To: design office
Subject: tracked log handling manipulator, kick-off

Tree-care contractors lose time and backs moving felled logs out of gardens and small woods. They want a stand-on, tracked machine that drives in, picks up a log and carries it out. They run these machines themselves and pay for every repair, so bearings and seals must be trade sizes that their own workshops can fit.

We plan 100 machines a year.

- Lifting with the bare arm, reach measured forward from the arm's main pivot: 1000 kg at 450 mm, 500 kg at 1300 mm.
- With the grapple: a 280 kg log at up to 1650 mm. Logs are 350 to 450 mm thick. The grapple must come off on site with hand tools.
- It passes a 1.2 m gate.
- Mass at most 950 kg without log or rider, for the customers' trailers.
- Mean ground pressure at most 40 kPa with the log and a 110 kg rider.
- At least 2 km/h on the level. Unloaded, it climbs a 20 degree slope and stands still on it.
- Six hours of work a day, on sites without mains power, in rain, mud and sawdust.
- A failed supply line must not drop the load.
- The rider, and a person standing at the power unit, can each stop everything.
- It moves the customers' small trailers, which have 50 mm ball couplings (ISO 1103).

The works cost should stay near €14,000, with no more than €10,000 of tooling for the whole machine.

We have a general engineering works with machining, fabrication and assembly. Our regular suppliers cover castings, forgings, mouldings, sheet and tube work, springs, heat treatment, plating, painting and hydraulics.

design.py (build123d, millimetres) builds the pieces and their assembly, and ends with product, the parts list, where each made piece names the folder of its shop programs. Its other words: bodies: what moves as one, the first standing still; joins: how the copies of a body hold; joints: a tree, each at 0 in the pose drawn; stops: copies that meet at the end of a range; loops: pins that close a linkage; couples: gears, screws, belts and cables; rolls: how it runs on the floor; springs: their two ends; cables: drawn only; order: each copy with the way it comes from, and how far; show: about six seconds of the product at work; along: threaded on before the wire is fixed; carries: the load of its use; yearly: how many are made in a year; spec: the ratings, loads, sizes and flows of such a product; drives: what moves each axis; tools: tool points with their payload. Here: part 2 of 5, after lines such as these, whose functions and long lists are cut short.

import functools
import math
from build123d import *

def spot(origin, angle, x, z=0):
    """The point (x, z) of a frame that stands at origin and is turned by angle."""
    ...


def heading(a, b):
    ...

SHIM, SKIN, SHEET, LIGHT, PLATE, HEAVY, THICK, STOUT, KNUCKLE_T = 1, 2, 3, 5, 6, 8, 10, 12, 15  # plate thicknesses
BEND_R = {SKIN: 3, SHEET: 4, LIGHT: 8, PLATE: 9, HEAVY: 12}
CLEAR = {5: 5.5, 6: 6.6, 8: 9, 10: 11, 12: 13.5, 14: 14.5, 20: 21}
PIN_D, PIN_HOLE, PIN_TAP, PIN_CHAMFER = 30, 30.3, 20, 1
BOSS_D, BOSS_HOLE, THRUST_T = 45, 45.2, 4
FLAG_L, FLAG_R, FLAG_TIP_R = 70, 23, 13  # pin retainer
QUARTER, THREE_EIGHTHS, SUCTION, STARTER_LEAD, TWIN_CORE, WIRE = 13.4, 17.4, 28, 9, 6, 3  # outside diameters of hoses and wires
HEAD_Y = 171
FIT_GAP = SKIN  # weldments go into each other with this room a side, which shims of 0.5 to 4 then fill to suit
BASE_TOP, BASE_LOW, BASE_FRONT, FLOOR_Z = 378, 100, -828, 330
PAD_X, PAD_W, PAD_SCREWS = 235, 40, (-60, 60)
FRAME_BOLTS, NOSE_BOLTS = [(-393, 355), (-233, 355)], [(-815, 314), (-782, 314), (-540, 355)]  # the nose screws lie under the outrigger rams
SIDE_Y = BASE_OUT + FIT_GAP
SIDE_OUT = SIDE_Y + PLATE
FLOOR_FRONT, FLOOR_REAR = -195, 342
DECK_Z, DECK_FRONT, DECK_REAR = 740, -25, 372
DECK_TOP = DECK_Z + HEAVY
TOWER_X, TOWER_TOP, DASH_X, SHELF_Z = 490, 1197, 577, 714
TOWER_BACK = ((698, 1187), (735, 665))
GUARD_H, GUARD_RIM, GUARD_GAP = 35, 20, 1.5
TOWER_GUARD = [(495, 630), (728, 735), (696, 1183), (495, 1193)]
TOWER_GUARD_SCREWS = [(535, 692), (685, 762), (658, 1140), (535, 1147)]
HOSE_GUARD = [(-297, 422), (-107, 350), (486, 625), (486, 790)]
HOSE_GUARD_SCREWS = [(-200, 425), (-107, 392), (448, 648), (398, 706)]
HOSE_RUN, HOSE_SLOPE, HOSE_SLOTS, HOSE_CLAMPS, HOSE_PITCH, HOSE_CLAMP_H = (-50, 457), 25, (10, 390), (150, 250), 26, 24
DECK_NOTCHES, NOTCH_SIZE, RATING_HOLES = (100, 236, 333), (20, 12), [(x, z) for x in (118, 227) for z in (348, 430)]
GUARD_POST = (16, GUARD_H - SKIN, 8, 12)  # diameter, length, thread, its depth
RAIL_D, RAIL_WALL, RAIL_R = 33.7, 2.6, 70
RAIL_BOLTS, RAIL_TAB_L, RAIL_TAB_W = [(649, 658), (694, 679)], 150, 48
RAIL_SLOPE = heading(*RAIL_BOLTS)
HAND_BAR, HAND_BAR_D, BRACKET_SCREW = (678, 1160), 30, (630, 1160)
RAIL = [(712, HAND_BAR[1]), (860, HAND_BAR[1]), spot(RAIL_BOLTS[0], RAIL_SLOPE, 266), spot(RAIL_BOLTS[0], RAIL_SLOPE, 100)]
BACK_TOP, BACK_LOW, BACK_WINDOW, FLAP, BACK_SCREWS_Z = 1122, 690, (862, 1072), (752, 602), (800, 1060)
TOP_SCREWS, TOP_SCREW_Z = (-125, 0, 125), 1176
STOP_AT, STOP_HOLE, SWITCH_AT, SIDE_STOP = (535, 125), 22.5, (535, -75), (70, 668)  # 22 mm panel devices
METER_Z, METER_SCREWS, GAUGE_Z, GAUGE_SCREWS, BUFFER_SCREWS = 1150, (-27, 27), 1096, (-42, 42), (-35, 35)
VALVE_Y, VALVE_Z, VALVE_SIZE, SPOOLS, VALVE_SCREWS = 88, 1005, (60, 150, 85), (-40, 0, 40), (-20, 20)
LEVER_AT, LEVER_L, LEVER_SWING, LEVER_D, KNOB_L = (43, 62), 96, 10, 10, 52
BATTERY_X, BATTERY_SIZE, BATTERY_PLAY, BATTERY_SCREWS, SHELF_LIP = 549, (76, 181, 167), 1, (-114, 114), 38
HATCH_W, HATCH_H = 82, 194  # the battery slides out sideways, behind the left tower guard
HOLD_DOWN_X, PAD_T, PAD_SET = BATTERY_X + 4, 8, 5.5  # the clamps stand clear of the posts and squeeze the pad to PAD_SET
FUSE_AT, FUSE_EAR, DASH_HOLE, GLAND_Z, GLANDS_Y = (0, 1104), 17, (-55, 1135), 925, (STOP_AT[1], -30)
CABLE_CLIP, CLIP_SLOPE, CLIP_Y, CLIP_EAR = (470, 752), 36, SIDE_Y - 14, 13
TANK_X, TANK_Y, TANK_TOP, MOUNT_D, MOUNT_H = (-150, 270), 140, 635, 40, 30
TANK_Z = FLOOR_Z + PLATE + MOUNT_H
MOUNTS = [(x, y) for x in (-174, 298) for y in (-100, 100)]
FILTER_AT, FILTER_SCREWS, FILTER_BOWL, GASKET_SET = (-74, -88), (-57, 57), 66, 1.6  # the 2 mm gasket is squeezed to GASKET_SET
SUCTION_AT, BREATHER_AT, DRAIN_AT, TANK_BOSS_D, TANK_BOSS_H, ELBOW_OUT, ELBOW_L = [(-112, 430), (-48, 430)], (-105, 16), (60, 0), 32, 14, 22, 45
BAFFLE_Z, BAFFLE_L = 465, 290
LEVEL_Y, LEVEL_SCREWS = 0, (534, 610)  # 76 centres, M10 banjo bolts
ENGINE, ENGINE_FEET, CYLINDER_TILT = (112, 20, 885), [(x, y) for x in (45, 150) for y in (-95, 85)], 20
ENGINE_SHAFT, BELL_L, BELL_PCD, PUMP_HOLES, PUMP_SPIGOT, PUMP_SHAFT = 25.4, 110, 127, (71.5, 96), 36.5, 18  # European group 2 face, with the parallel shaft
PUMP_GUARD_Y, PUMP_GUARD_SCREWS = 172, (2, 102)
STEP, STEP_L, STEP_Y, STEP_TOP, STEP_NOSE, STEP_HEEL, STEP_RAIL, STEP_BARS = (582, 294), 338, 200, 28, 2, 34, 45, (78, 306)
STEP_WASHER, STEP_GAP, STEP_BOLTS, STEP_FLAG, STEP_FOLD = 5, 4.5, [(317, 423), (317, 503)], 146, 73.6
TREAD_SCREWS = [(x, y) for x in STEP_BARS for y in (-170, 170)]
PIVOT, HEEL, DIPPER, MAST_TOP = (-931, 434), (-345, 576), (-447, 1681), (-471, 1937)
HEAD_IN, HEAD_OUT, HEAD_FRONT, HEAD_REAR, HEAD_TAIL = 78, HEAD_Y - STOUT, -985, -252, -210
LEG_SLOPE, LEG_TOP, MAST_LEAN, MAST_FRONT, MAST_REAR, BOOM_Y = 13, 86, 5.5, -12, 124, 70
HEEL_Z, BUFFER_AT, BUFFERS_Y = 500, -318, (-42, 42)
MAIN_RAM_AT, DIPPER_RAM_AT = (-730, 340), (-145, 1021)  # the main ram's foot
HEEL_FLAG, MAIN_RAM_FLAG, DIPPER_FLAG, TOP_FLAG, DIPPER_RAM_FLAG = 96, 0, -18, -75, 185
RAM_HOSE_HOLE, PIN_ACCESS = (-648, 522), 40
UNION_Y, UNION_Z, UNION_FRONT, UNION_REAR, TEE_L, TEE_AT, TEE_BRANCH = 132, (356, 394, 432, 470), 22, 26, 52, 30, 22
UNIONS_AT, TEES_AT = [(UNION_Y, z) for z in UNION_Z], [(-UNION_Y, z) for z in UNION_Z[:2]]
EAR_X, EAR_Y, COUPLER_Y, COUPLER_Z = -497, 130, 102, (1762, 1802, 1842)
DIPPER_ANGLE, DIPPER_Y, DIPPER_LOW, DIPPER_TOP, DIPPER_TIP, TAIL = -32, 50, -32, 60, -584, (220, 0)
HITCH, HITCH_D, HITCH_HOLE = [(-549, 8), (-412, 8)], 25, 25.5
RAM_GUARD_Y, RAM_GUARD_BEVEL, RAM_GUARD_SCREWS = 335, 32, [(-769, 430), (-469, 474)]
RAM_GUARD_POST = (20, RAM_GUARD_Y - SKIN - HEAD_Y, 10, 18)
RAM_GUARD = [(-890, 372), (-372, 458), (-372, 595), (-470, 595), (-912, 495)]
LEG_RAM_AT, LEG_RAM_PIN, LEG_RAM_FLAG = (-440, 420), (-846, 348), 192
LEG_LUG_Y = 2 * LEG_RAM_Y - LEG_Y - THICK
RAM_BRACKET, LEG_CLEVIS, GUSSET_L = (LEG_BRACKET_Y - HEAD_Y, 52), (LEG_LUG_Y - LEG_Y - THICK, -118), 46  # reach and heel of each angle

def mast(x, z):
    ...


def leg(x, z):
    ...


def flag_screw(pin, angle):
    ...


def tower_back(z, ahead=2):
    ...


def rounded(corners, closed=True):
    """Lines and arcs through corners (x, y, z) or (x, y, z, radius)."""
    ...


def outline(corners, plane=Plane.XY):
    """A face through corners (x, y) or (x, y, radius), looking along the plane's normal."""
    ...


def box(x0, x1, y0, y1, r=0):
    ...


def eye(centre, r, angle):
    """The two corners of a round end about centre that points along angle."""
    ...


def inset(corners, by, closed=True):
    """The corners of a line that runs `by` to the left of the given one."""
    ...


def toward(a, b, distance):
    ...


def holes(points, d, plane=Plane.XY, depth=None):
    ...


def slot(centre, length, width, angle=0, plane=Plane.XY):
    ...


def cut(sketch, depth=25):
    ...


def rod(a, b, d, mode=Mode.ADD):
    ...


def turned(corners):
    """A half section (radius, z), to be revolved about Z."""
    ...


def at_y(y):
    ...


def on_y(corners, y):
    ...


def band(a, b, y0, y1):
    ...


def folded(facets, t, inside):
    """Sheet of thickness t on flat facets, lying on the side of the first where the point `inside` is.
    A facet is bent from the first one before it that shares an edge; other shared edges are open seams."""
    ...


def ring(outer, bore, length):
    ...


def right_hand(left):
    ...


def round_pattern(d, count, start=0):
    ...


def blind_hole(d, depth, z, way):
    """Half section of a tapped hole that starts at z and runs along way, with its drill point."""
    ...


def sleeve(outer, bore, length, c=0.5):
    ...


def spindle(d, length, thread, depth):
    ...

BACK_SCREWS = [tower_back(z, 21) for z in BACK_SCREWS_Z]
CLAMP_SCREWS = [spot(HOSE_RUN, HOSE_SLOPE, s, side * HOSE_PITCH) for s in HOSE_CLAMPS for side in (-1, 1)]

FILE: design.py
def frame_side(stop_button):
    with BuildPart() as part:
        extrude(outline([(-417, FLOOR_Z, 22), (-215, FLOOR_Z, 6), (-203, 352, 7), (-190, FLOOR_Z, 6), (FLOOR_REAR, FLOOR_Z, 4), (FLOOR_REAR, 550, 4), (440, 597, 60), (615, 610, 40), (*TOWER_BACK[1], 8),
                         (*TOWER_BACK[0], 6), (TOWER_X, TOWER_TOP, 6), (TOWER_X, 800, 15), (DECK_REAR - 12, DECK_Z), (12, DECK_Z), (12, 578, 50), (-50, 540, 60), (-182, 540, 30), (-327, 752, 33), (-377, 730, 33), (-377, 655, 30),
                         (-335, 628, 12), (-335, 405, 40), (-417, 376, 22)]), PLATE)
        cut(slot((-341, 692), 62, 30, 90))  # lifting eye
        cut(slot((312, 372), 46, 30, 90))  # tie-down
        for s in HOSE_SLOTS:
            cut(outline([(*spot(HOSE_RUN, HOSE_SLOPE, s + x, z), 15) for x, z in box(-48, 48, -2 * HOSE_PITCH - 2, 2 * HOSE_PITCH + 2)]))
        for x in DECK_NOTCHES:
            cut(outline(box(x - NOTCH_SIZE[0] / 2, x + NOTCH_SIZE[0] / 2, DECK_Z - NOTCH_SIZE[1], DECK_Z + NOTCH_SIZE[1], 3)))
        holes(RATING_HOLES, 4)
        cut(outline(box(545, 665, 950, 1090, 20)))  # service window
        cut(outline(box(BATTERY_X - HATCH_W / 2, BATTERY_X + HATCH_W / 2, SHELF_Z + PLATE, SHELF_Z + PLATE + HATCH_H, 6)))
        holes([*FRAME_BOLTS, *STEP_BOLTS], CLEAR[12])
        holes([HAND_BAR, BRACKET_SCREW, *RAIL_BOLTS], CLEAR[10])
        holes(BACK_SCREWS, CLEAR[6])
        holes(CLAMP_SCREWS, 6)
        holes([spot(CABLE_CLIP, CLIP_SLOPE + 90, CLIP_EAR)], 5)
        if stop_button:
            holes([SIDE_STOP], STOP_HOLE)
    return part.part


def make_frame_side_left():
    return frame_side(False)


def make_frame_side_right():
    return frame_side(True)


def make_frame_floor():
    with BuildPart() as part:
        extrude(outline(box(FLOOR_FRONT, FLOOR_REAR, -SIDE_Y, SIDE_Y)), PLATE)
        holes(MOUNTS, CLEAR[8])
        holes([(PAD_X + PAD_W / 2, y) for y in PAD_SCREWS], CLEAR[10])
        holes([DRAIN_AT], 60)
    return part.part


PUMP_GUARD_FEET = [(x, side * (PUMP_GUARD_Y - 18)) for side in (-1, 1) for x in PUMP_GUARD_SCREWS]


def make_engine_deck():
    y, lip = SIDE_OUT + 6, SIDE_Y - 2
    with BuildPart() as part:
        add(folded([[(DECK_FRONT, -y, DECK_TOP, 10), (DECK_REAR - 16, -y, DECK_TOP), (DECK_REAR - 16, -lip, DECK_TOP), (DECK_REAR, -lip, DECK_TOP), (DECK_REAR, lip, DECK_TOP), (DECK_REAR - 16, lip, DECK_TOP),
                     (DECK_REAR - 16, y, DECK_TOP), (DECK_FRONT, y, DECK_TOP, 10)], band((DECK_REAR, DECK_TOP), spot((DECK_REAR, DECK_TOP), 40, 46), -lip, lip)], HEAVY, (0, 0, 0)))
        top = Plane.XY.offset(DECK_TOP)
        holes([(ENGINE[0] + x, ENGINE[1] + y) for x, y in ENGINE_FEET], CLEAR[10], top)
        holes(PUMP_GUARD_FEET, 8, top)
    return part.part


def make_tower_front():
    with BuildPart() as part:
        extrude(outline(box(-SIDE_Y, SIDE_Y, 905, TOWER_TOP - 6)), SHEET)
        holes([(y, TOP_SCREW_Z) for y in TOP_SCREWS], CLEAR[6])
        holes([(y, GLAND_Z) for y in GLANDS_Y], 12.3)
    return part.part


def make_dash_plate():
    with BuildPart() as part:
        extrude(outline(box(-SIDE_Y, SIDE_Y, 940, TOWER_TOP - 6)), HEAVY)
        holes([(side * VALVE_Y + y, VALVE_Z) for side in (-1, 1) for y in VALVE_SCREWS], 8)
        holes([(y, METER_Z) for y in METER_SCREWS], 5)
        holes([(0, METER_Z), DASH_HOLE], 14)
        holes([(FUSE_AT[0], FUSE_AT[1] + FUSE_EAR)], 5)
    return part.part


def make_battery_shelf():
    x0, x1 = (BATTERY_X + s * (BATTERY_SIZE[0] / 2 + BATTERY_PLAY + PLATE) for s in (-1, 1))
    lips = [band((x, SHELF_Z), (x, SHELF_Z + SHELF_LIP), -SIDE_Y, SIDE_Y) for x in (x0, x1)]
    with BuildPart() as part:
        add(folded([band((x0, SHELF_Z), (x1, SHELF_Z), -SIDE_Y, SIDE_Y), *lips], PLATE, (BATTERY_X, 0, TOWER_TOP)))
        holes([(HOLD_DOWN_X, y) for y in BATTERY_SCREWS], 6, Plane.XY.offset(SHELF_Z), 7)
    return part.part


def make_tower_top():
    x, y, rear = TOWER_X - SKIN, SIDE_Y - 1, DASH_X + HEAVY
    line = [(x, TOWER_TOP), (rear, TOWER_TOP), (x, TOWER_TOP - 34), (rear, TOWER_TOP + 25)]
    with BuildPart() as part:
        add(folded([band(line[0], line[1], -y, y), band(line[0], line[2], -y, y), band(line[1], line[3], -y, y)], SKIN, (0, 0, 0)))
        holes([STOP_AT, SWITCH_AT], STOP_HOLE, Plane.XY.offset(TOWER_TOP), 5)
        holes([(v, TOP_SCREW_Z) for v in TOP_SCREWS], CLEAR[6], Plane.YZ.offset(x), 5)
    return part.part


def back_plane(a, b):
    """The outer face of the tower's back between two points, the lower first: x along the machine's y, y up from a."""
    return Plane((a[0], 0, a[1]), (0, 1, 0), (b[1] - a[1], 0, a[0] - b[0]))


BACK_PLANE = back_plane(tower_back(BACK_LOW), tower_back(BACK_TOP))
FLAP_PLANE = back_plane(FLAP, tower_back(BACK_LOW))
BUFFER_UP = 45


def make_tower_back():
    outer = SIDE_Y - FIT_GAP
    inner, flap = outer - BEND_R[SHEET] - SHEET, 157
    top, upper, lower, low = (tower_back(z) for z in (BACK_TOP, BACK_TOP - 12, BACK_LOW + 12, BACK_LOW))
    half = [(top, inner), (upper, inner), (upper, outer), (lower, outer), (lower, flap), (low, flap)]
    panel = [(x, y, z) for (x, z), y in half] + [(x, -y, z) for (x, z), y in half[::-1]]
    slope = heading(lower, upper)
    flanges = [on_y([upper, lower, (*spot(lower, slope, 0, 34), 6), (*spot(upper, slope, 0, 34), 6)], side * outer) for side in (-1, 1)]
    with BuildPart() as part:
        add(folded([panel, band(top, (top[0] - 46, top[1]), -inner, inner), band(low, FLAP, -flap, flap), *flanges], SHEET, (0, 0, 900)))
        cut(outline(box(-155, 155, BACK_WINDOW[0] - BACK_LOW, BACK_WINDOW[1] - BACK_LOW, 8), BACK_PLANE), 5)
        holes([(y, GAUGE_Z - BACK_LOW) for y in GAUGE_SCREWS], CLEAR[6], BACK_PLANE, 5)
        holes([(y, BUFFER_UP) for y in BUFFER_SCREWS], CLEAR[6], FLAP_PLANE, 5)
        holes(BACK_SCREWS, CLEAR[6], Plane.XZ, 200)
    return part.part


def guard(corners, screws):
    """A shallow tray with sloping rims; y = 0 is the frame's face."""
    face = inset(corners, GUARD_RIM)
    rims = [on_y([face[k - 1], face[k]], -GUARD_H) + on_y([corners[k], corners[k - 1]], -GUARD_GAP) for k in range(len(corners))]
    with BuildPart() as part:
        add(folded([on_y(face, -GUARD_H), *rims], SKIN, (0, 0, 0)))
        holes(screws, CLEAR[8], at_y(-GUARD_H), 3)
    return part.part


def make_tower_guard_left():
    return guard(TOWER_GUARD, TOWER_GUARD_SCREWS)


def make_tower_guard_right():
    return right_hand(make_tower_guard_left())


def make_hose_guard_left():
    return guard(HOSE_GUARD, HOSE_GUARD_SCREWS)


def make_hose_guard_right():
    return right_hand(make_hose_guard_left())


def stand_off(d, length, thread, depth):
    with BuildPart() as part:
        revolve(turned([*blind_hole(thread, depth, length, -1), (0, 0), (d / 2, 0), (d / 2, length - 0.5), (d / 2 - 0.5, length)]), Axis.Z)
    return part.part


def make_guard_post():
    return stand_off(*GUARD_POST)


def hose_clamp(d):
    with BuildPart() as part:
        extrude(outline(box(-15, 15, -HOSE_PITCH + 1, HOSE_PITCH - 1, 2)), HOSE_CLAMP_H)
        holes([(y, HOSE_CLAMP_H / 2) for y in (-HOSE_PITCH / 2, HOSE_PITCH / 2)], d + 0.2, Plane.YZ)
        holes([(0, 0)], CLEAR[6])
    return part.part


def make_hose_clamp():
    return hose_clamp(QUARTER)


def make_auxiliary_hose_clamp():
    return hose_clamp(THREE_EIGHTHS)


def make_handrail():
    path = rounded([(x, z, 0, RAIL_R) for x, z in RAIL], closed=False)
    with BuildPart() as part:
        with BuildSketch(Plane((*RAIL[0], 0), z_dir=(1, 0, 0))):
            Circle(RAIL_D / 2)
            Circle(RAIL_D / 2 - RAIL_WALL, mode=Mode.SUBTRACT)
        sweep(path=path)
    return part.part


def make_rail_foot():
    with BuildPart() as part:
        extrude(outline([*eye(RAIL_BOLTS[0], RAIL_TAB_W / 2, RAIL_SLOPE + 180), *[(*spot(RAIL_BOLTS[0], RAIL_SLOPE, RAIL_TAB_L, side * RAIL_TAB_W / 2), 8) for side in (-1, 1)]]), PLATE)
        holes(RAIL_BOLTS, CLEAR[10])
    return part.part


def make_rail_bracket():
    z = HAND_BAR[1]
    with BuildPart() as part:
        extrude(outline([*eye(BRACKET_SCREW, 22, 180), (776, z - 22, 5), (776, z + 22, 5)]), PLATE)
        holes([HAND_BAR, BRACKET_SCREW], CLEAR[10])
    return part.part


def make_rail_packer():
    with BuildPart() as part:
        extrude(outline(box(706, 770, HAND_BAR[1] - 16, HAND_BAR[1] + 16, 4)), 2 * PLATE)
    return part.part


def make_hand_bar():
    return spindle(HAND_BAR_D, 2 * (SIDE_Y - PLATE), 10, PIN_TAP)


# ---- Step
def make_step_bracket_left():
    y0, y1 = FIT_GAP - SIDE_Y, -STEP_Y - STEP_GAP - PLATE
    knee, ankle = [(352, 380), (352, 530)], [(420, 335), (420, 425)]
    with BuildPart() as part:
        add(folded([on_y([*ankle[::-1], (560, 184, 15), (614, 184, 10), (614, 354, 15), (490, 354, 110)], y1), on_y(knee, y0) + on_y(ankle[::-1], y1), on_y([*knee, (335, 540, 10), (292, 540, 10), (292, 398, 10)], y0)], PLATE, (0, 0, 0)))
        holes([STEP], PIN_HOLE, at_y(y1), 8)
        holes([flag_screw(STEP, STEP_FLAG)], CLEAR[10], at_y(y1), 8)
        holes(STEP_BOLTS, CLEAR[12], at_y(y0), 8)
    return part.part


def make_step_bracket_right():
    return right_hand(make_step_bracket_left())


def make_step_rest():
    y = STEP_Y + STEP_GAP
    with BuildPart() as part:
        extrude(outline(box(-y, y, 194, STEP[1] - STEP_HEEL)), HEAVY)
    return part.part


def make_step_side():
    with BuildPart() as part:
        extrude(outline([(STEP_L - PLATE, STEP_NOSE), (STEP_L - PLATE, STEP_TOP), (-28, STEP_TOP, 27), (-28, -STEP_HEEL, 27), (STEP_RAIL, -STEP_HEEL), (STEP_L - 40, STEP_NOSE)]), PLATE)
        holes([(0, 0)], PIN_HOLE)
    return part.part


def make_step_nose():
    with BuildPart() as part:
        extrude(outline(box(2 - STEP_Y, STEP_Y - 2, STEP_NOSE, STEP_TOP, 2)), PLATE)
    return part.part


def make_step_rail():
    with BuildPart() as part:
        extrude(outline(box(PLATE - STEP_Y, STEP_Y - PLATE, 6 - STEP_HEEL, STEP_TOP)), PLATE)
    return part.part


def make_step_bar():
    with BuildPart() as part:
        extrude(outline(box(-16, 16, PLATE - STEP_Y, STEP_Y - PLATE)), HEAVY)
        holes([(0, y) for x, y in TREAD_SCREWS[:2]], 6)
    return part.part


def make_step_tread():
    y = STEP_Y - PLATE - 1
    with BuildPart() as part:
        extrude(outline(box(STEP_RAIL + PLATE + 1, STEP_L - PLATE - 1, -y, y, 10)), SHEET)
        with Locations((sum(STEP_BARS) / 2, 0)):
            with GridLocations(32.5, 34, 8, 9):
                Hole(6.5)
        with Locations((sum(STEP_BARS) / 2, 0)):
            with GridLocations(32.5, 340, 6, 2):
                Hole(6.5)
        holes(TREAD_SCREWS, CLEAR[6])
    return part.part


def make_friction_washer():
    return ring(44, PIN_HOLE, STEP_WASHER)


def make_flap_buffer():
    with BuildPart() as part:
        extrude(outline(box(-52, 52, -16, 16, 10)), 16)
        holes([(y, 0) for y in BUFFER_SCREWS], CLEAR[6])
        holes([(y, 0, 16) for y in BUFFER_SCREWS], 13, depth=9)
    return part.part


# ---- Oil tank
TANK_WALL_X = (TANK_X[0] - 4, TANK_X[1] + 4)


def tank_wall(low):
    return [*[(x, low) for x in TANK_WALL_X], *[(x, TANK_TOP + 4, 10) for x in TANK_WALL_X[::-1]]]


def make_tank_side():
    with BuildPart() as part:
        extrude(outline(tank_wall(TANK_Z + SHEET)), SHEET)
    return part.part


def make_tank_trough():
    (x0, x1), inner, ends = TANK_WALL_X, BEND_R[SHEET] + SHEET - TANK_Y, (MOUNTS[0][0] - 20, MOUNTS[-1][0] + 20)
    bottom = [(ends[0], inner, 8), (x0, inner), (x0, -TANK_Y), (x1, -TANK_Y), (x1, inner), (ends[1], inner, 8), (ends[1], -inner, 8), (x1, -inner), (x1, TANK_Y + 1), (x0, TANK_Y + 1), (x0, -inner), (ends[0], -inner, 8)]
    with BuildPart() as part:
        add(folded([[(c[0], c[1], TANK_Z, *c[2:]) for c in bottom], on_y(tank_wall(TANK_Z), -TANK_Y)], SHEET, (0, 0, TANK_TOP)))
        holes(MOUNTS, CLEAR[8], Plane.XY.offset(TANK_Z), 5)
        holes([DRAIN_AT], CLEAR[20], Plane.XY.offset(TANK_Z), 5)
    return part.part


def make_tank_hood():
    y, low, r = TANK_Y - SHEET, TANK_Z + SHEET, BEND_R[SHEET]
    ends = [[(x, -y, TANK_TOP), (x, y, TANK_TOP), (x, y, low), (x, -y, low, r)] for x in TANK_X]
    with BuildPart() as part:
        add(folded([band((TANK_X[0], TANK_TOP), (TANK_X[1], TANK_TOP), -y, y), *ends], SHEET, (0, 0, 0)))
        top = Plane.XY.offset(TANK_TOP)
        holes([FILTER_AT], FILTER_BOWL + 1, top, 5)
        holes([(FILTER_AT[0] + x, FILTER_AT[1]) for x in FILTER_SCREWS], CLEAR[6], top, 5)
        holes([BREATHER_AT], CLEAR[20], top, 5)
        holes(SUCTION_AT, CLEAR[20], Plane.YZ.offset(TANK_X[0]), 5)
        holes([(LEVEL_Y, z) for z in LEVEL_SCREWS], CLEAR[10], Plane.YZ.offset(TANK_X[0]), 5)
    return part.part


def make_tank_baffle():
    """Lies between the filter's outlet and the suction ports, so that the oil goes the length of the tank.."""
    x, y = TANK_X[0] + SHEET, TANK_Y - SHEET
    with BuildPart() as part:
        extrude(outline([(x, 12 - y), (x + 12, -y), (x + BAFFLE_L, -y), (x + BAFFLE_L, y), (x + 12, y), (x, y - 12)]), SKIN)
    return part.part


def make_tank_boss():
    return sleeve(TANK_BOSS_D, 20, TANK_BOSS_H)


def make_filter_gasket():
    with BuildPart() as part:
        extrude(outline(box(-68, 68, -45, 45, 30)), SKIN)
        holes([(0, 0)], FILTER_BOWL + 1)
        holes([(x, 0) for x in FILTER_SCREWS], CLEAR[6])
    return part.part


FILTER_PORTS = [(62, y, 38) for y in (-24, 24)]


def make_return_filter():
    with BuildPart() as part:
        extrude(outline(box(-68, 68, -45, 45, 30)), 10)
        revolve(turned([(0, -140), (FILTER_BOWL / 2, -140, 8), (FILTER_BOWL / 2, 10), (43, 10), (43, 62), (48, 62), (48, 76, 3), (20, 84), (0, 84)]), Axis.Z)
        for x, y in round_pattern(84, 3, 60):
            rod((x, y, 12), (x, y, 82), 15)
        for x, y, z in FILTER_PORTS:
            rod((0, y, z), (x, y, z), 22)
        holes([(x, 0) for x in FILTER_SCREWS], CLEAR[6])
    return part.part


def fitting(above, below):
    """A hexagon with an M20 x 1.5 stud, and a turned shape (radius, z) at each end."""
    with BuildPart() as part:
        with BuildSketch():
            RegularPolygon(13.5, 6, major_radius=False)
        extrude(amount=9)
        revolve(turned([(0, below[0][1]), *below, (10, -12), (10, 9), *above, (0, above[-1][1])]), Axis.Z)
    return part.part


def make_suction_elbow():
    """Its tail looks along y."""
    with BuildPart() as part:
        add(fitting([(12, 10), (12, ELBOW_OUT + 12)], [(9, -13)]))
        rod((0, 0, ELBOW_OUT), (0, ELBOW_L, ELBOW_OUT), 19)
        rod((0, 0, -13), (0, 0, ELBOW_OUT + 8), 15, Mode.SUBTRACT)
        rod((0, 0, ELBOW_OUT), (0, ELBOW_L, ELBOW_OUT), 14.5, Mode.SUBTRACT)
    return part.part


def make_breather():
    return fitting([(10, 22), (24, 22), (24, 48), (19, 54)], [(9, -13)])


def make_drain_plug():
    return fitting([(8, 10)], [(9, -13)])


def make_level_gauge():
    with BuildPart() as part:
        extrude(outline(box(-17, 17, LEVEL_SCREWS[0] - 16, LEVEL_SCREWS[1] + 16, 12)), 17)
        cut(slot((0, sum(LEVEL_SCREWS) / 2), 46, 14, 90, Plane.XY.offset(17)), 2)
        holes([(0, z) for z in LEVEL_SCREWS], 10.1)
    return part.part


# ---- Engine and pump: the origin is the crank's axis at the engine's drive face
FOOT_Z, BELL_SCREWS, JOURNAL_L = DECK_TOP - ENGINE[2], round_pattern(BELL_PCD, 4), 60
BARREL = Plane((85, 0, 0), (1, 0, 0), (0, -math.cos(math.radians(CYLINDER_TILT)), math.sin(math.radians(CYLINDER_TILT))))

@functools.cache
def make_engine():
    with BuildPart() as part:
        extrude(outline(box(-100, 110, FOOT_Z + 10, 95, 45), Plane.YZ), 160)
        extrude(outline(box(20, 178, -125, 110, 8), Plane.XY.offset(FOOT_Z)), 26)
        for x in range(30, 150, 28):
            extrude(outline([(-122, FOOT_Z + 26), (-100, FOOT_Z + 85), (-80, FOOT_Z + 26)], Plane.YZ.offset(x)), 5)
        extrude(outline(box(-48, 48, -48, 48, 20), BARREL), 210)
        for z in range(112, 205, 13):
            extrude(outline(box(-64, 66, -62, 62, 14), BARREL.offset(z)), 5)
        extrude(outline(box(-72, 72, -66, 66, 16), BARREL.offset(208)), 50)
        extrude(outline(box(-62, 62, -54, 54, 18), BARREL.offset(258)), 7)
        loft([outline(box(-54, 54, -46, 46, 34), BARREL.offset(265)), outline(box(-44, 44, -37, 37, 28), BARREL.offset(292))])
        for x, y, _ in box(-52, 52, -44, 44, 1):
            rod(BARREL.from_local_coords((x, y, 260)), BARREL.from_local_coords((x, y, 273)), 12)
        rod((150, -215, 105), (205, -215, 105), 52)  # carburettor
        rod((183, -215, 105), (183, -215, 48), 40)
        rod((40, 130, -50), (158, 130, -50), 66)  # starter
        rod((0, 0, 0), (JOURNAL_L, 0, 0), ENGINE_SHAFT + 0.06, Mode.SUBTRACT)
        rod((JOURNAL_L - 10, 0, 0), (JOURNAL_L, 0, 0), 36.1, Mode.SUBTRACT)
        holes(BELL_SCREWS, 8, Plane.YZ, 18)
        holes(ENGINE_FEET, 10, Plane.XY.offset(FOOT_Z), 22)
    return part.part


def make_crankshaft():
    """The engine's drive end: 1 in, with a 1/4 in key.."""
    with BuildPart() as part:
        rod((JOURNAL_L - 0.1, 0, 0), (-62, 0, 0), ENGINE_SHAFT)
        rod((JOURNAL_L - 0.1, 0, 0), (JOURNAL_L - 9.9, 0, 0), 36)
        extrude(outline(box(-3.15, 3.15, 0, 15.5), Plane.YZ.offset(-20)), -40)
    return part.part


def make_engine_cowling():
    """Fan housing, recoil starter and air cleaner."""
    with BuildPart() as part:
        with BuildSketch(Plane.YZ.offset(160)):
            Circle(133)
            add(outline([(0, -100), (-178, -20, 25), (-178, 120, 25), (0, 120)]))
        extrude(amount=88)
        fillet(part.faces().sort_by(Axis.X)[-1].edges(), 12)
        revolve(outline([(248, 0), (248, 98), (292, 88, 12), (300, 0)]), Axis.X)
        for k in range(18):
            with Locations(Rot(20 * k, 0, 0) * Pos(272, 0, 96)):
                Box(28, 8, 16, mode=Mode.SUBTRACT)
        extrude(outline(box(205, 268, 62, 215, 12), at_y(-155)), 105)
        rod((200, -272, 245), (200, -82, 245), 108)
        extrude(outline(box(140, 262, 241, 247, 2), at_y(-82)), 194)
        for k in range(14):
            cut(outline([spot((200, 245), k * 360 / 14, x, z) for x, z in box(22, 46, -3, 3)], at_y(-274)), 8)
        rod((268, -225, 135), (300, -225, 135), 12)  # throttle lever
        add([make_engine(), make_fuel_tank()], mode=Mode.SUBTRACT)
    return part.part


@functools.cache
def make_fuel_tank():
    with BuildPart() as part:
        loft([outline(box(-15, 235, -62, 135, 30), Plane.XY.offset(122)), outline(box(-30, 246, -74, 148, 34), Plane.XY.offset(240)), outline(box(-24, 240, -68, 142, 32), Plane.XY.offset(290))], ruled=True)
        fillet(part.faces().sort_by(Axis.Z)[-1].edges(), 16)
        extrude(outline(box(-35, 251, -79, 153, 38), Plane.XY.offset(238)), 5)
        extrude(outline(box(30, 130, -40, 50, 6), Plane.XY.offset(95)), 28)
        rod((118, 40, 285), (118, 40, 323), 70)
        for x, y in round_pattern(70, 8):
            rod((118 + x, 40 + y, 298), (118 + x, 40 + y, 321), 9)
    return part.part


def make_muffler():
    """Silencer in its wire guard."""
    with BuildPart() as part:
        extrude(outline(box(-54, 112, 128, 298, 18), at_y(-90)), 192)
        extrude(outline(box(-50.5, 108.5, 120, 294.5, 14.5), at_y(-93.5)), 185, mode=Mode.SUBTRACT)
        for plane, centre, pitch, counts, depth in ((Plane.YZ, (-186, 220), (31, 28), (6, 5), 120), (Plane.XY.offset(298), (29, -186), (27, 31), (5, 6), 8), (at_y(-186), (29, 220), (27, 28), (5, 5), 100)):
            with BuildSketch(plane):
                with Locations(centre):
                    with GridLocations(*pitch, *counts):
                        Rectangle(pitch[0] - 3.5, pitch[1] - 4)
            extrude(amount=depth, both=True, mode=Mode.SUBTRACT)
        with BuildPart():
            extrude(outline(box(-37, 98, 165, 282, 26), at_y(-102)), 166)
            fillet(faces().filter_by(Axis.Y).edges(), 12)
        rod((20, -200, 270), (20, -200, 296), 46)
        rod((0, -262, 228), (0, -281, 228), 44)
        rod((30, -200, 180), (30, -200, 110), 36)
        rod((0, -270, 228), (0, -290, 228), 28, Mode.SUBTRACT)
        add(make_engine(), mode=Mode.SUBTRACT)
        add(part.solids().sort_by(SortBy.VOLUME)[-1], mode=Mode.REPLACE)
    return part.part


def make_oil_cap():
    with BuildPart() as part:
        Cylinder(19, 9, align=(Align.CENTER, Align.CENTER, Align.MIN))
        extrude(outline(box(-18, 18, -3, 3, 2)), 18)
    return part.part


def make_starter_grip():
    with BuildPart() as part:
        extrude(outline(box(-14, 14, -36, 36, 10), Plane.YZ), 20)
    return part.part


PUMP_SCREWS = [(y * PUMP_HOLES[0] / 2, z * PUMP_HOLES[1] / 2) for y in (-1, 1) for z in (-1, 1)]


def make_bell_housing():
    with BuildPart() as part:
        revolve(outline([(0, 40), (0, 73), (-12, 73), (-12, 48), (-BELL_L, 48), (-BELL_L, PUMP_SPIGOT / 2), (12 - BELL_L, PUMP_SPIGOT / 2), (12 - BELL_L, 40)]), Axis.X)
        for y, z in PUMP_SCREWS:
            extrude(outline([(y * 0.6, z * 0.3), (y * 1.3, z * 0.9, 6), (y * 1.05, z * 1.25, 6), (y * 0.3, z * 0.6)], Plane.YZ.offset(-BELL_L)), 12)
        holes(BELL_SCREWS, CLEAR[8], Plane.YZ, 14)
        holes(PUMP_SCREWS, 8, Plane.YZ.offset(-BELL_L), 14)
    return part.part


def make_jaw_coupling():
    with BuildPart() as part:
        revolve(outline([(-22, ENGINE_SHAFT / 2), (-22, 28), (-60, 28), (-60, 25), (-66, 25), (-66, 28), (-94, 28), (-94, PUMP_SHAFT / 2), (-66, PUMP_SHAFT / 2), (-66, 5), (-62, 5), (-62, ENGINE_SHAFT / 2)]), Axis.X)
        extrude(outline(box(-3.15, 3.15, 0, 15.7), Plane.YZ.offset(-22)), -40, mode=Mode.SUBTRACT)
        extrude(outline(box(-2, 2, 0, 11), Plane.YZ.offset(-66)), -28, mode=Mode.SUBTRACT)
    return part.part


PUMP_PORTS, PUMP_OUTLET, PUMP_INLET = (-55, -140), (62, 22, -90), (-66, 30, -120)  # x of each section; y, size and angle of its elbows


def pump_port(x, y, angle):
    return on_y([spot((x, 0), angle, 40)], y)[0]


def make_tandem_pump():
    """z = 0 is its axis and x = 0 its face.."""
    with BuildPart() as part:
        extrude(outline(box(-45, 45, -57, 57, 10), Plane.YZ), -18)
        for x, length in ((-18, 74), (-104, 72)):
            extrude(outline([(-42, -30, 8), (-22, -50, 12), (22, -50, 12), (42, -30, 8), (42, 30, 8), (22, 50, 12), (-22, 50, 12), (-42, 30, 8)], Plane.YZ.offset(x)), -length)
        extrude(outline(box(-30, 30, -40, 40, 12), Plane.YZ.offset(-18)), -165)
        rod((0, 0, 0), (5, 0, 0), PUMP_SPIGOT - 0.05)
        for x in PUMP_PORTS:
            for y, d, angle in (PUMP_OUTLET, PUMP_INLET):
                rod((x, 0, 0), (x, y + math.copysign(d / 2 + 1, y), 0), d + 2)
                rod((x, y, 0), pump_port(x, y, angle), d)
        rod((5, 0, 0), (-JOURNAL_L, 0, 0), PUMP_SHAFT + 0.06, Mode.SUBTRACT)
        rod((10 - JOURNAL_L, 0, 0), (-JOURNAL_L, 0, 0), 30.1, Mode.SUBTRACT)
        holes(PUMP_SCREWS, CLEAR[8], Plane.YZ, 20)
    return part.part


def make_pump_shaft():
    with BuildPart() as part:
        rod((0.1 - JOURNAL_L, 0, 0), (42, 0, 0), PUMP_SHAFT)
        rod((0.1 - JOURNAL_L, 0, 0), (9.9 - JOURNAL_L, 0, 0), 30)
        extrude(outline(box(-2, 2, 0, 10.8), Plane.YZ.offset(18)), 22)
    return part.part


def make_pump_guard():
    y, top_y, front, nose, rear, low = PUMP_GUARD_Y, 125, -190, -222, 128, DECK_TOP + BEND_R[SKIN] + SKIN
    top, drop, cut_in = [(front, 950), (70, 986)], 38, 25
    eave = [(x, z - drop) for x, z in top]
    corner, brow = (nose, 135, 890), (nose, 135 - cut_in, 890 + cut_in * drop / (y - top_y))
    facets = [band(*top, -top_y, top_y)]
    for s in (-1, 1):
        foot, c, b = [(DECK_FRONT + 4, DECK_TOP), (rear, DECK_TOP)], (nose, s * corner[1], corner[2]), (nose, s * brow[1], brow[2])
        facets += [on_y(top, s * top_y) + on_y(eave[::-1], s * y), on_y([*eave, (rear, 880), *foot[::-1], (foot[0][0], low), (front, low)], s * y), band(*foot, s * y, s * (y - 30)),
                   [*on_y([eave[0], (front, low)], s * y), (nose, c[1], low), c], [*on_y(top[:1], s * top_y), *on_y(eave[:1], s * y), c, b]]
    facets.append([*on_y(top[:1], -top_y), *on_y(top[:1], top_y), brow, (nose, -brow[1], brow[2])])
    with BuildPart() as part:
        add(folded(facets, SKIN, (0, 0, 0)))
        holes(PUMP_GUARD_FEET, CLEAR[8], Plane.XY.offset(DECK_TOP), 3)
        for x in PUMP_GUARD_SCREWS:
            cut(outline([(x - 17, 764, 4), (x + 17, 764, 4), (x + 11, 815, 9), (x - 11, 815, 9)], Plane.XZ), y + 2)
    return part.part


# ---- Controls
WORK_PORTS = [(VALVE_SIZE[0] + out, y, z) for y in SPOOLS for out, z in ((38, 22), (16, -22))]
TANK_PORT, PUMP_PORT = ((30, y, -VALVE_SIZE[2] / 2 - 30) for y in (-62, 62))  # the pump's lies under the relief valve
FERRULE_L, PORT_VALVES = 48, [(VALVE_SCREWS[1], z) for z in (-28, 28)]


def make_valve_bank():
    """Three-spool monoblock; x = 0 is its mounting face."""
    (deep, wide, high), (px, pz), r = VALVE_SIZE, LEVER_AT, LEVER_D / 2
    throat = [spot(LEVER_AT, 90 + LEVER_SWING, 0, r), spot(LEVER_AT, 90 + LEVER_SWING, 40, r), spot(LEVER_AT, 90 - LEVER_SWING, 40, -r), spot(LEVER_AT, 90 - LEVER_SWING, 0, -r)]
    with BuildPart() as part:
        extrude(outline(box(0, deep, -wide / 2, wide / 2, 6)), high / 2, both=True)
        for y in SPOOLS:
            extrude(outline(box(14, px + 17, high / 2 - 2, pz + 22, 4), at_y(y)), 14, both=True)
            rod((px, y - 6.1, pz), (px, y + 6.1, pz), 18.4, Mode.SUBTRACT)
            rod((px, y - 15, pz), (px, y + 15, pz), 8.06, Mode.SUBTRACT)
            cut(outline(throat, at_y(y)), 6.1)
            rod((28, y, 0), (28, y, -high / 2 - 38), 26)  # centring spring's cap
        for x, y, z in WORK_PORTS:
            rod((deep, y, z), (x + 8, y, z), 17)
            rod((x, y, z), (x, y, z - FERRULE_L), 16)
        for x, y, z in (TANK_PORT, PUMP_PORT):
            rod((x, y, 0), (x, y, z), 16)
        rod((26, 64, 0), (26, 64, high / 2 + 34), 18)  # relief valve
        with BuildSketch(Plane.YZ.offset(deep)):  # the middle section's shock and make-up valves
            with Locations(*PORT_VALVES):
                RegularPolygon(8, 6, rotation=30, major_radius=False)
        extrude(amount=20)
        holes([(y, 0) for y in VALVE_SCREWS], CLEAR[8], Plane.YZ)
    return part.part


def make_valve_lever():
    with BuildPart() as part:
        rod((0, -6, 0), (0, 6, 0), 18)
        rod((0, -14, 0), (0, 14, 0), 8)
        rod((0, 0, 0), (0, 0, LEVER_L + 15), LEVER_D)
    return part.part


def make_lever_knob():
    with BuildPart() as part:
        revolve(turned([(LEVER_D / 2, 0), (8, 0), (13.5, KNOB_L, 11), (0, KNOB_L), (0, 15), (LEVER_D / 2, 15)]), Axis.Z)
    return part.part


def make_stop_body(panel):
    """22 mm emergency stop: bezel and contact block; z = 0 is the panel's face."""
    with BuildPart() as part:
        revolve(turned([(0, -45), (10, -45), (10, -panel - 12), (11, -panel - 12), (11, 0), (30, 0), (30, 2), (15, 3), (15, 12), (0, 12)]), Axis.Z)
    return part.part


def make_stop_nut():
    return ring(30, 22, 6)


def make_stop_mushroom():
    with BuildPart() as part:
        revolve(turned([(0, 12), (12, 12), (12, 20), (21, 21), (21, 30, 4), (0, 34)]), Axis.Z)
    return part.part


def make_diverter_switch():
    with BuildPart() as part:
        revolve(turned([(0, -14), (11, -14), (11, 0), (15, 0), (15, 14, 3), (0, 14)]), Axis.Z)
    return part.part


def make_hour_meter():
    with BuildPart() as part:
        extrude(outline([(-38, 0, 5), (-20, -15, 3), (20, -15, 3), (38, 0, 5), (20, 15, 3), (-20, 15, 3)]), 5)
        extrude(outline(box(-19, 19, -13, 13, 3)), 13)
        cut(outline(box(-14, 14, -7, 7), Plane.XY.offset(13)), 1)
        holes([(x, 0) for x in METER_SCREWS], CLEAR[5])
    return part.part


def make_slope_gauge():
    with BuildPart() as part:
        extrude(outline(box(-52, 52, -17, 17, 4)), 7)
        with BuildSketch(Plane.XY.offset(7)):
            SlotArc(Edge.make_three_point_arc((-28, 3), (0, -6), (28, 3)), 9)
        extrude(amount=-2, mode=Mode.SUBTRACT)
        holes([(x, 0) for x in GAUGE_SCREWS], CLEAR[6])
    return part.part


BATTERY_POSTS = [(-22, y, BATTERY_SIZE[2] + 10) for y in (-72, 72)]


def make_battery():
    with BuildPart() as part:
        extrude(outline(box(-BATTERY_SIZE[0] / 2, BATTERY_SIZE[0] / 2, -BATTERY_SIZE[1] / 2, BATTERY_SIZE[1] / 2, 4)), BATTERY_SIZE[2])
        fillet(part.faces().sort_by(Axis.Z)[-1].edges(), 3.5)
        for x, y, z in BATTERY_POSTS:
            rod((x, y, z - 12), (x, y, z), 12)
    return part.part


def make_battery_pad():
    x, y = BATTERY_SIZE[0] / 2 - BEND_R[PLATE], BATTERY_SIZE[1] / 2 - 2
    with BuildPart() as part:
        extrude(outline(box(-x, x, -y, y, 4)), PAD_T)
    return part.part


def make_battery_clamp():
    """Hooks over one end of the battery and is set against it by its slot."""
    x, z = BATTERY_SIZE[1] / 2 + SKIN, PAD_SET + BATTERY_SIZE[2] + SKIN
    line = [(x - 34, z), (x, z), (x, SKIN), (BATTERY_SCREWS[1] + 14, SKIN)]
    with BuildPart() as part:
        add(folded([band(line[k], line[k + 1], -12, 12) for k in (1, 0, 2)], SKIN, (0, 0, 0)))
        cut(slot((BATTERY_SCREWS[1], 0), CLEAR[6] + 4, CLEAR[6]), 3)
    return part.part


def make_cable_clip():
    """z = 0 is the wall."""
    high = SIDE_Y - CLIP_Y
    with BuildPart() as part:
        extrude(outline([(-6, 0), (CLIP_EAR + 7, 0), (CLIP_EAR + 7, 3), (6, 3), (6, high + 6, 5.5), (-6, high + 6, 5.5)], Plane.XZ), 5, both=True)
        holes([(0, high)], TWIN_CORE + 0.1, Plane.XZ)
        holes([(CLIP_EAR, 0)], CLEAR[5])
    return part.part


def make_cable_gland():
    with BuildPart() as part:
        with BuildSketch():
            RegularPolygon(7.5, 6, major_radius=False)
        extrude(amount=3.5)
        revolve(turned([(0, -8), (6, -8), (6, 5.5), (8.35, 5.5), (8.35, 16), (6, 22), (0, 22)]), Axis.Z)
        holes([(0, 0)], 6.5)
    return part.part


def make_terminal_boot():
    """Covers the plus post, whose top is z = 0."""
    with BuildPart() as part:
        revolve(turned([(5.8, -9.5), (10, -9.5), (10, 5, 3), (2, 5), (2, 1), (5.8, 1)]), Axis.Z)
        extrude(outline(box(-12, -3, -5, 5)), -10, mode=Mode.SUBTRACT)
    return part.part


def make_grommet():
    with BuildPart() as part:
        revolve(turned([(3, -2), (8, -2), (8, 0), (7, 0), (7, HEAVY), (10, HEAVY), (10, HEAVY + 2), (3, HEAVY + 2)]), Axis.Z)
    return part.part


def make_fuse_holder():
    with BuildPart() as part:
        extrude(outline(box(-18, 18, -9, 9, 2)), 22)
        extrude(outline(box(-7, 7, 0, 24, 5)), 3)
        holes([(0, FUSE_EAR)], CLEAR[5])
    return part.part


# ---- Head frame
BED = [(HEAD_FRONT - 2, 474), leg(16, LEG_TOP), leg(520, LEG_TOP)]
BED_UNDER = inset(BED, -LIGHT, closed=False)
HEAD_NOSE = [(HEAD_FRONT, 395, 6), (HEAD_FRONT, 466), (*BED_UNDER[1], BEND_R[LIGHT] + 1), BED_UNDER[2]]
SHELF_TOP = HEEL_Z - MOUNT_H
FRONT_NOTCH_Z, FRONT_NOTCH_R = 430, 20  # the lowered boom lies in this notch, and the strip under it ties the head's two halves


def make_head_side():
    with BuildPart() as part:
        extrude(outline([*HEAD_NOSE[::-1], (-880, FLOOR_Z + 3, 30), (-815, 290, 20), (-757, 290, 12), (-757, 368, 12), (-640, 368, 12), (-624, FLOOR_Z + 3, 6), (HEAD_TAIL, FLOOR_Z + 3), (HEAD_TAIL, 500, 15), (-335, 615, 20)]), STOUT)
        holes([PIVOT], PIN_D)  # reamed through sides and webs in one line
        holes([LEG_RAM_AT], PIN_HOLE)
        holes(FRAME_BOLTS + NOSE_BOLTS, 12)
        cut(slot(RAM_HOSE_HOLE, 84, 44, LEG_SLOPE))
    return part.part


def make_head_web():
    x, z = MAIN_RAM_AT
    with BuildPart() as part:
        extrude(outline([*HEAD_NOSE[::-1], (-900, 388), (x - 55, 388, 15), (x - 45, z - 45, 35), (x + 100, z - 45, 30), (x + 160, FLOOR_Z + 3, 30), (HEAD_REAR, FLOOR_Z + 3), (HEAD_REAR, SHELF_TOP + 8), (-420, SHELF_TOP + 8, 20)]), HEAVY)
        holes([PIVOT], PIN_D)
        holes([MAIN_RAM_AT], PIN_HOLE)
        holes([flag_screw(MAIN_RAM_AT, MAIN_RAM_FLAG)], CLEAR[10])
        cut(outline(box(HEAD_REAR - 84, HEAD_REAR - 16, UNION_Z[0] - 8, UNION_Z[1] + 22, 10)))
    return part.part


def make_shaft_lock():
    half = (HEAD_OUT - HEAD_IN - HEAVY) / 2
    with BuildPart() as part:
        extrude(outline(box(-20, 20, -half, half)), STOUT)
        holes([(0, 0)], 12)
    return part.part


def make_bed_plate():
    with BuildPart() as part:
        add(folded([band(BED[1], BED[2], 0, HEAD_Y - HEAD_IN - 3), band(BED[0], BED[1], 0, HEAD_Y - HEAD_IN - 3)], LIGHT, (0, 0, 0)))
    return part.part


def make_head_front():
    y = HEAD_Y - 3
    with BuildPart() as part:
        extrude(outline([(-y, 400), (y, 400), (y, 466), (HEAD_IN, 466), (HEAD_IN, FRONT_NOTCH_Z, FRONT_NOTCH_R), (-HEAD_IN, FRONT_NOTCH_Z, FRONT_NOTCH_R), (-HEAD_IN, 466), (-y, 466)]), KNUCKLE_T)
    return part.part


def make_head_rear():
    with BuildPart() as part:
        extrude(outline(box(-HEAD_OUT, HEAD_OUT, FLOOR_Z + 3, UNION_Z[3] + 24)), PLATE)
        holes([*UNIONS_AT, *TEES_AT], CLEAR[14])
        cut(outline(box(-HEAD_OUT + 7, -HEAD_IN - 30, UNION_Z[2] - 16, UNION_Z[3] + 14, 10)))
    return part.part


def make_hose_union(front=UNION_FRONT):
    """1/4 in bulkhead adaptor."""
    with BuildPart() as part:
        with BuildSketch():
            RegularPolygon(9.5, 6, major_radius=False)
        extrude(amount=7)
        revolve(turned([(0, -UNION_REAR), (6.5, -UNION_REAR), (6.5, -17), (7, -16), (7, 7), (6.5, 8), (6.5, front), (0, front)]), Axis.Z)
    return part.part


def make_hose_tee():
    with BuildPart() as part:
        add(make_hose_union(TEE_L))
        rod((0, 0, TEE_AT - 9), (0, 0, TEE_AT + 9), 16)
        rod((0, 0, TEE_AT), (-TEE_BRANCH, 0, TEE_AT), 13)
    return part.part


def make_buffer_shelf():
    with BuildPart() as part:
        extrude(outline(box(BUFFER_AT - 35, HEAD_REAR, -HEAD_IN, HEAD_IN)), HEAVY)
        holes([(BUFFER_AT, y) for y in BUFFERS_Y], CLEAR[10])
    return part.part


def clevis(reach, heel, tip, half):
    """An angle that carries a pin's outer end: the pin on the y axis, the foot at x = heel, standing on y = 0."""
    y = -reach - HEAVY
    with BuildPart() as part:
        add(folded([on_y([(heel, -half), (heel, half), (tip, half, half - 1), (tip, -half, half - 1)], y), band((heel, -half), (heel, half), y, 0)], HEAVY, (0, 0, 0)))
        holes([(0, 0)], PIN_HOLE, at_y(y), 10)
        holes([(-FLAG_L, 0)], CLEAR[10], at_y(y), 10)
    return part.part


def make_ram_bracket():
    return clevis(*RAM_BRACKET, -92, 26)


def gusset(reach, heel, t):
    """Backs the foot of a clevis and follows its bend."""
    y, out = -reach - HEAVY, math.copysign(1, heel)
    with BuildPart() as part:
        extrude(outline([(heel - 10 * out, 0), (heel + GUSSET_L * out, 0), (heel + GUSSET_L * out, -8), (heel + 8 * out, y), (heel - 10 * out, y)]), t / 2, both=True)
        cut(outline(box(0, heel, y, 40, BEND_R[HEAVY] + HEAVY)))
    return part.part


def make_bracket_gusset():
    return gusset(*RAM_BRACKET, KNUCKLE_T)


def make_ram_guard_post():
    return stand_off(*RAM_GUARD_POST)


def make_ram_guard_left():
    a, b, c, d, e = RAM_GUARD
    y0, y1, y2, y3, y4 = -RAM_GUARD_Y, RAM_GUARD_BEVEL - RAM_GUARD_Y, -LEG_LUG_Y - 24, -HEAD_Y - 2, -SIDE_OUT - 2
    _, _, c1, d1, _ = inset(RAM_GUARD, -RAM_GUARD_BEVEL)
    b1, e1 = (c1[0], b[1] + 5), spot(e, heading(e, d), 0, RAM_GUARD_BEVEL)
    a2, e2 = spot(a, heading(a, e), 12, 52), spot(e, heading(a, e), -14, 52)
    shoulder = toward(e1, d1, 12)
    top = [*on_y([d1, e1], y1), *on_y([e1, shoulder], y2), *on_y([shoulder, toward(d1, e1, 14)], y3), *on_y([d1], y4)]
    rim = lambda p, q, p1, q1: on_y([p, q], y0) + on_y([q1, p1], y1)
    with BuildPart() as part:
        add(folded([on_y(RAM_GUARD, y0), rim(d, e, d1, e1), rim(c, d, c1, d1), rim(b, c, b1, c1), rim(e, a, e2, a2), top, band(c1, d1, y1, y4), band(b1, c1, y1, y4),
                    band(e1, e2, y1, y2), band(e2, a2, y1, y2), on_y([e], y0) + on_y([e1, e2], y1)], SKIN, (0, 0, 0)))
        holes(RAM_GUARD_SCREWS, CLEAR[10], at_y(y0), 3)
    return part.part


def make_ram_guard_right():
    return right_hand(make_ram_guard_left())


# ---- Boom
BOOM_R = BEND_R[PLATE] + PLATE
FRONT_END, TOP_END, KNEE_LAP = 160, 515, 45  # the knee plate laps over the ends of the mast's front and of the leg's top, and is welded all round
KNEE = [mast(MAST_FRONT, FRONT_END + KNEE_LAP), mast(MAST_FRONT, 135), leg(540, LEG_TOP), leg(TOP_END - KNEE_LAP, LEG_TOP)]
NOSE_SLOPE = LEG_SLOPE + 52
BOOM_FLOOR_SLOPE, HOSE_NOTCH = LEG_SLOPE + 4.5, (96, 92)  # from the boss, over the main ram, to the mast's back; how far along and how wide
EAR = [mast(MAST_FRONT + BOOM_R, 862), mast(MAST_FRONT + BOOM_R, 1003), (EAR_X, 1622), (EAR_X, 1900)]
CAP_X, CAP_Z = -412, 1978
MAST_SLOT, LUG_ROOT, LABEL_HOLES = mast(56, 945), (392, 503), [(y, z) for y in (-25, 25) for z in (245, 600)]
REAR_SLOTS = [(395, 515, 70), (565, 650, 50), (742, 858, 50)]  # from, to, width; the dipper ram's hoses leave by the lowest
HEAD_EDGE = [(CAP_X, CAP_Z, BEND_R[PLATE] + 1), (EAR_X - 14, CAP_Z, 22), (EAR_X - 14, EAR[3][1] + 12), (EAR_X, EAR[3][1] + 2)]


def make_boom_half_left():
    front, rear, top = [mast(MAST_FRONT, FRONT_END), mast(MAST_FRONT, 860)], [mast(MAST_REAR, 955), mast(MAST_REAR, 42)], [leg(52, LEG_TOP), leg(TOP_END, LEG_TOP)]
    deep, r = BOOM_R + PLATE / 2 + 1, PLATE / 2 - 0.1  # round-ended reliefs part the two bends from the tongue that carries the knee plate
    tongue = [(*mast(MAST_FRONT + deep, FRONT_END), r), (*mast(MAST_FRONT + deep, FRONT_END - PLATE), r), mast(MAST_FRONT, FRONT_END - PLATE), *[(*corner, BEND_R[HEAVY] + HEAVY - 1) for corner in KNEE[1:3]],
              leg(TOP_END + PLATE, LEG_TOP), (*leg(TOP_END + PLATE, LEG_TOP - deep), r), (*leg(TOP_END, LEG_TOP - deep), r)]
    side = [*eye(PIVOT, 38, 190), (-850, 402, 40), (-760, 470, 60), (-388, HEEL_Z + PLATE), (-272, HEEL_Z + PLATE, 10), (*mast(MAST_REAR - BOOM_R, 5), 30), mast(MAST_REAR - BOOM_R, 42), *rear[::-1], mast(MAST_REAR - BOOM_R, 955),
            (*mast(MAST_REAR - BOOM_R, 1075), 150), (CAP_X, 1865), *HEAD_EDGE, (*EAR[2], BEND_R[HEAVY] + 1), EAR[1], mast(MAST_FRONT + BOOM_R, 860),
            *front[::-1], *tongue, *top[::-1], leg(52, LEG_TOP - BOOM_R)]
    with BuildPart() as part:
        add(folded([on_y(side, -BOOM_Y), *[band(*edge, -BOOM_Y, 0) for edge in (front, rear, top)]], PLATE, (0, 0, 0)))
        face = at_y(-BOOM_Y)
        holes([PIVOT], BOSS_HOLE, face, 7)
        holes([HEEL, DIPPER, MAST_TOP], PIN_HOLE, face, 7)
        holes([flag_screw(DIPPER, DIPPER_FLAG), flag_screw(HEEL, HEEL_FLAG), flag_screw(MAST_TOP, TOP_FLAG)], 10, face, 7)
        cut(slot(MAST_SLOT, 92, 38, 90 + MAST_LEAN, face), 7)
        front_face, rear_face = (back_plane(mast(x, 0), mast(x, 1)) for x in (MAST_FRONT, MAST_REAR))
        holes(LABEL_HOLES, CLEAR[6], front_face, 7)
        for low, high, wide in REAR_SLOTS:
            cut(slot((0, (low + high) / 2), high - low, wide, 90, rear_face), 7)
        cut(outline(box(-DIPPER_Y, DIPPER_Y, LUG_ROOT[0] - 0.2, LUG_ROOT[1] + 0.2), rear_face), 7)
    return part.part


def make_boom_half_right():
    return right_hand(make_boom_half_left())


def make_boom_doubler():
    with BuildPart() as part:
        extrude(outline([(*mast(16, 420), 38), (*mast(16, 200), 60), (*mast(-6, 138), 20), (*leg(539, 80), 20), (*leg(470, 58), 60), (*leg(380, 58), 30), (*leg(380, -6), 30), (-290, HEEL_Z + 18, 20), (*mast(96, 15), 40), (*mast(96, 420), 38)]), PLATE)
        cut(slot(mast(56, 310), 120, 36, 90 + MAST_LEAN))
        cut(slot(leg(450, 24), 95, 30, LEG_SLOPE))
        holes([HEEL], PIN_HOLE)
        holes([flag_screw(HEEL, HEEL_FLAG)], 10)
    return part.part


def make_head_doubler():
    with BuildPart() as part:
        extrude(outline([(CAP_X, 1868, 4), *HEAD_EDGE[:3], (EAR_X + 8, EAR[3][1] + 2, 8), (EAR_X + 20, 1852, 12), (CAP_X - 24, 1852, 12)]), PLATE)
        holes([MAST_TOP], PIN_HOLE)
        holes([flag_screw(MAST_TOP, TOP_FLAG)], 10)
    return part.part


def make_boom_knee():
    with BuildPart() as part:
        add(folded([band(KNEE[k], KNEE[k + 1], -BOOM_Y, BOOM_Y) for k in (1, 0, 2)], HEAVY, (-900, 0, 1200)))
    return part.part


def make_boom_floor():
    """Closes the short leg and the knee into one box with the mast."""
    (deep, wide), y, clip, start = HOSE_NOTCH, BOOM_Y - PLATE, BEND_R[PLATE] + 1, BOSS_D / 2
    under, wall = spot(PIVOT, BOOM_FLOOR_SLOPE, 0, -PLATE / 2), mast(MAST_REAR - PLATE, 0)
    end = spot((0, 0), -MAST_LEAN, wall[0] - under[0], wall[1] - under[1])[0] / math.cos(math.radians(BOOM_FLOOR_SLOPE - MAST_LEAN))
    half = [(deep, wide / 2, 18), (start, wide / 2), (start, y), (end - clip, y), (end, y - clip)]
    with BuildPart() as part:
        extrude(outline(half + [(c[0], -c[1], *c[2:]) for c in half[::-1]]), PLATE)
    return part.part


def make_boom_nose():
    """Closes the short leg's front end, from the boss to the top; x runs from the pivot."""
    y, clip, start, slope = BOOM_Y - PLATE, BEND_R[PLATE] + 3, BOSS_D / 2, math.radians(NOSE_SLOPE - LEG_SLOPE)
    end = (LEG_TOP - PLATE - PLATE / 2 * math.cos(slope)) / math.sin(slope)
    half = [(start, y), (end - clip, y), (end, y - clip)]
    with BuildPart() as part:
        extrude(outline(half + [(x, -y) for x, y in half[::-1]]), PLATE)
    return part.part


def make_heel_plate():
    with BuildPart() as part:
        extrude(outline(box(-352, -282, -BOOM_Y + 2, BOOM_Y - 2)), PLATE)
    return part.part


def make_ear_plate():
    """Braces the boom's head and carries the quick couplers."""
    chin, jaw, cheek, brow = EAR
    gap, neck = BOOM_Y - PLATE, toward(jaw, chin, 26)
    place = lambda p, y: (p[0], y, p[1])
    half = [(chin, 85), (neck, EAR_Y), (jaw, EAR_Y), (jaw, gap), (neck, gap)]
    facets = [[place(p, y) for p, y in half] + [place(p, -y) for p, y in half[::-1]]]
    for s in (-1, 1):
        facets += [band(jaw, cheek, s * gap, s * EAR_Y), [place(cheek, s * gap), place(cheek, s * EAR_Y), (EAR_X, s * EAR_Y, brow[1] - 28, 20), (EAR_X, s * (EAR_Y - 28), brow[1], 20), place(brow, s * gap)]]
    with BuildPart() as part:
        add(folded(facets, HEAVY, (-2000, 0, 1500)))
        holes([(COUPLER_Y, z) for z in COUPLER_Z], CLEAR[20], Plane.YZ.offset(EAR_X), 10)
        holes([(-COUPLER_Y, z) for z in COUPLER_Z], 15, Plane.YZ.offset(EAR_X), 10)
    return part.part


def make_boom_cap():
    y, x, z, inner = BOOM_Y + 10, CAP_X + PLATE, CAP_Z + PLATE, BOOM_Y - PLATE - 2
    with BuildPart() as part:
        add(folded([band((MAST_TOP[0] + 3, z), (x, z), -y, y), [(x, -y, z), (x, y, z), (x, y, 1868, 6), (x, inner, 1868, 6), (x, inner, 1922, 10), (x, -inner, 1922, 10), (x, -inner, 1868, 6), (x, -y, 1868, 6)]], PLATE, (-450, 0, 0)))
    return part.part


def make_mast_stiffener():
    edge = MAST_REAR - BOOM_R - 3
    with BuildPart() as part:
        extrude(outline([(*mast(x, z), 6) for x, z in ((76, 880), (edge, 880), (edge, 1045), (92, 1130), (52, 1130), (52, 1020), (76, 996))]), HEAVY)
        holes([flag_screw(DIPPER, DIPPER_FLAG)], 10)
    return part.part


def make_dipper_ram_lug():
    """Runs through the mast and is welded to its front and rear walls."""
    (low, high), front = LUG_ROOT, MAST_FRONT + PLATE
    with BuildPart() as part:
        extrude(outline([mast(front, low), mast(MAST_REAR, low), *eye(DIPPER_RAM_AT, 37, -3), (-232, 1087, 30), mast(MAST_REAR, high), mast(front, high)]), HEAVY)
        holes([DIPPER_RAM_AT], PIN_HOLE)
        holes([flag_screw(DIPPER_RAM_AT, DIPPER_RAM_FLAG)], CLEAR[10])
    return part.part


def make_quick_coupler():
    """Bulkhead coupler with its mating plug; z = 0 is the ear's front face."""
    with BuildPart() as part:
        with BuildSketch():
            RegularPolygon(13.5, 6, major_radius=False)
        extrude(amount=12)
        revolve(turned([(0, -50), (8, -50), (8, -24), (10, -24), (10, 12), (13, 12), (13, 40), (16, 40), (16, 64), (12, 64), (12, 92), (9, 92), (9, 125), (0, 125)]), Axis.Z)
    return part.part


SOCKET_FRONT, SOCKET_REAR, PLUG_L = 14, 34, 52


def make_cable_socket():
    """Two-pole bulkhead socket with its key."""
    with BuildPart() as part:
        revolve(turned([(0, -SOCKET_REAR), (6, -SOCKET_REAR), (8, -22), (10, -22), (10, 0), (14, 0), (14, 3), (9, 3), (9, SOCKET_FRONT), (0, SOCKET_FRONT)]), Axis.Z)
        extrude(outline(box(0, 10.5, -1.5, 1.5)), SOCKET_FRONT)
    return part.part


def make_cable_plug():
    """Comes off with the hose couplers when the extension is drawn.."""
    with BuildPart() as part:
        revolve(turned([(0, 3), (13, 3), (13, 20), (10, 22), (10, 38), (5, PLUG_L), (0, PLUG_L)]), Axis.Z)
        add(make_cable_socket(), mode=Mode.SUBTRACT)
    return part.part


# ---- Dipper and extension: x toward the tail, the origin on the pivot
def channel(side, top, y):
    return folded([band(*top, -y, y), on_y(side, -y), on_y(side, y)], PLATE, (0, 0, 0))


def make_dipper_channel():
    top, low = [(185, DIPPER_TOP), (DIPPER_TIP, DIPPER_TOP)], DIPPER_TOP - BOOM_R
    with BuildPart() as part:
        add(channel([*top, (DIPPER_TIP, DIPPER_LOW, 14), (TAIL[0] + 36, DIPPER_LOW, 30), (TAIL[0] + 36, low - 6, 30), (200, low), (185, low)], top, DIPPER_Y))
        holes([(0, 0)], BOSS_HOLE, Plane.XZ)
        holes([TAIL], PIN_HOLE, Plane.XZ)
        holes([flag_screw(TAIL, 180)], CLEAR[10], Plane.XZ)
        holes(HITCH, HITCH_HOLE, Plane.XZ)
        cut(slot((-215, 8), 72, 30, 0, Plane.XZ), DIPPER_Y + 1)
    return part.part
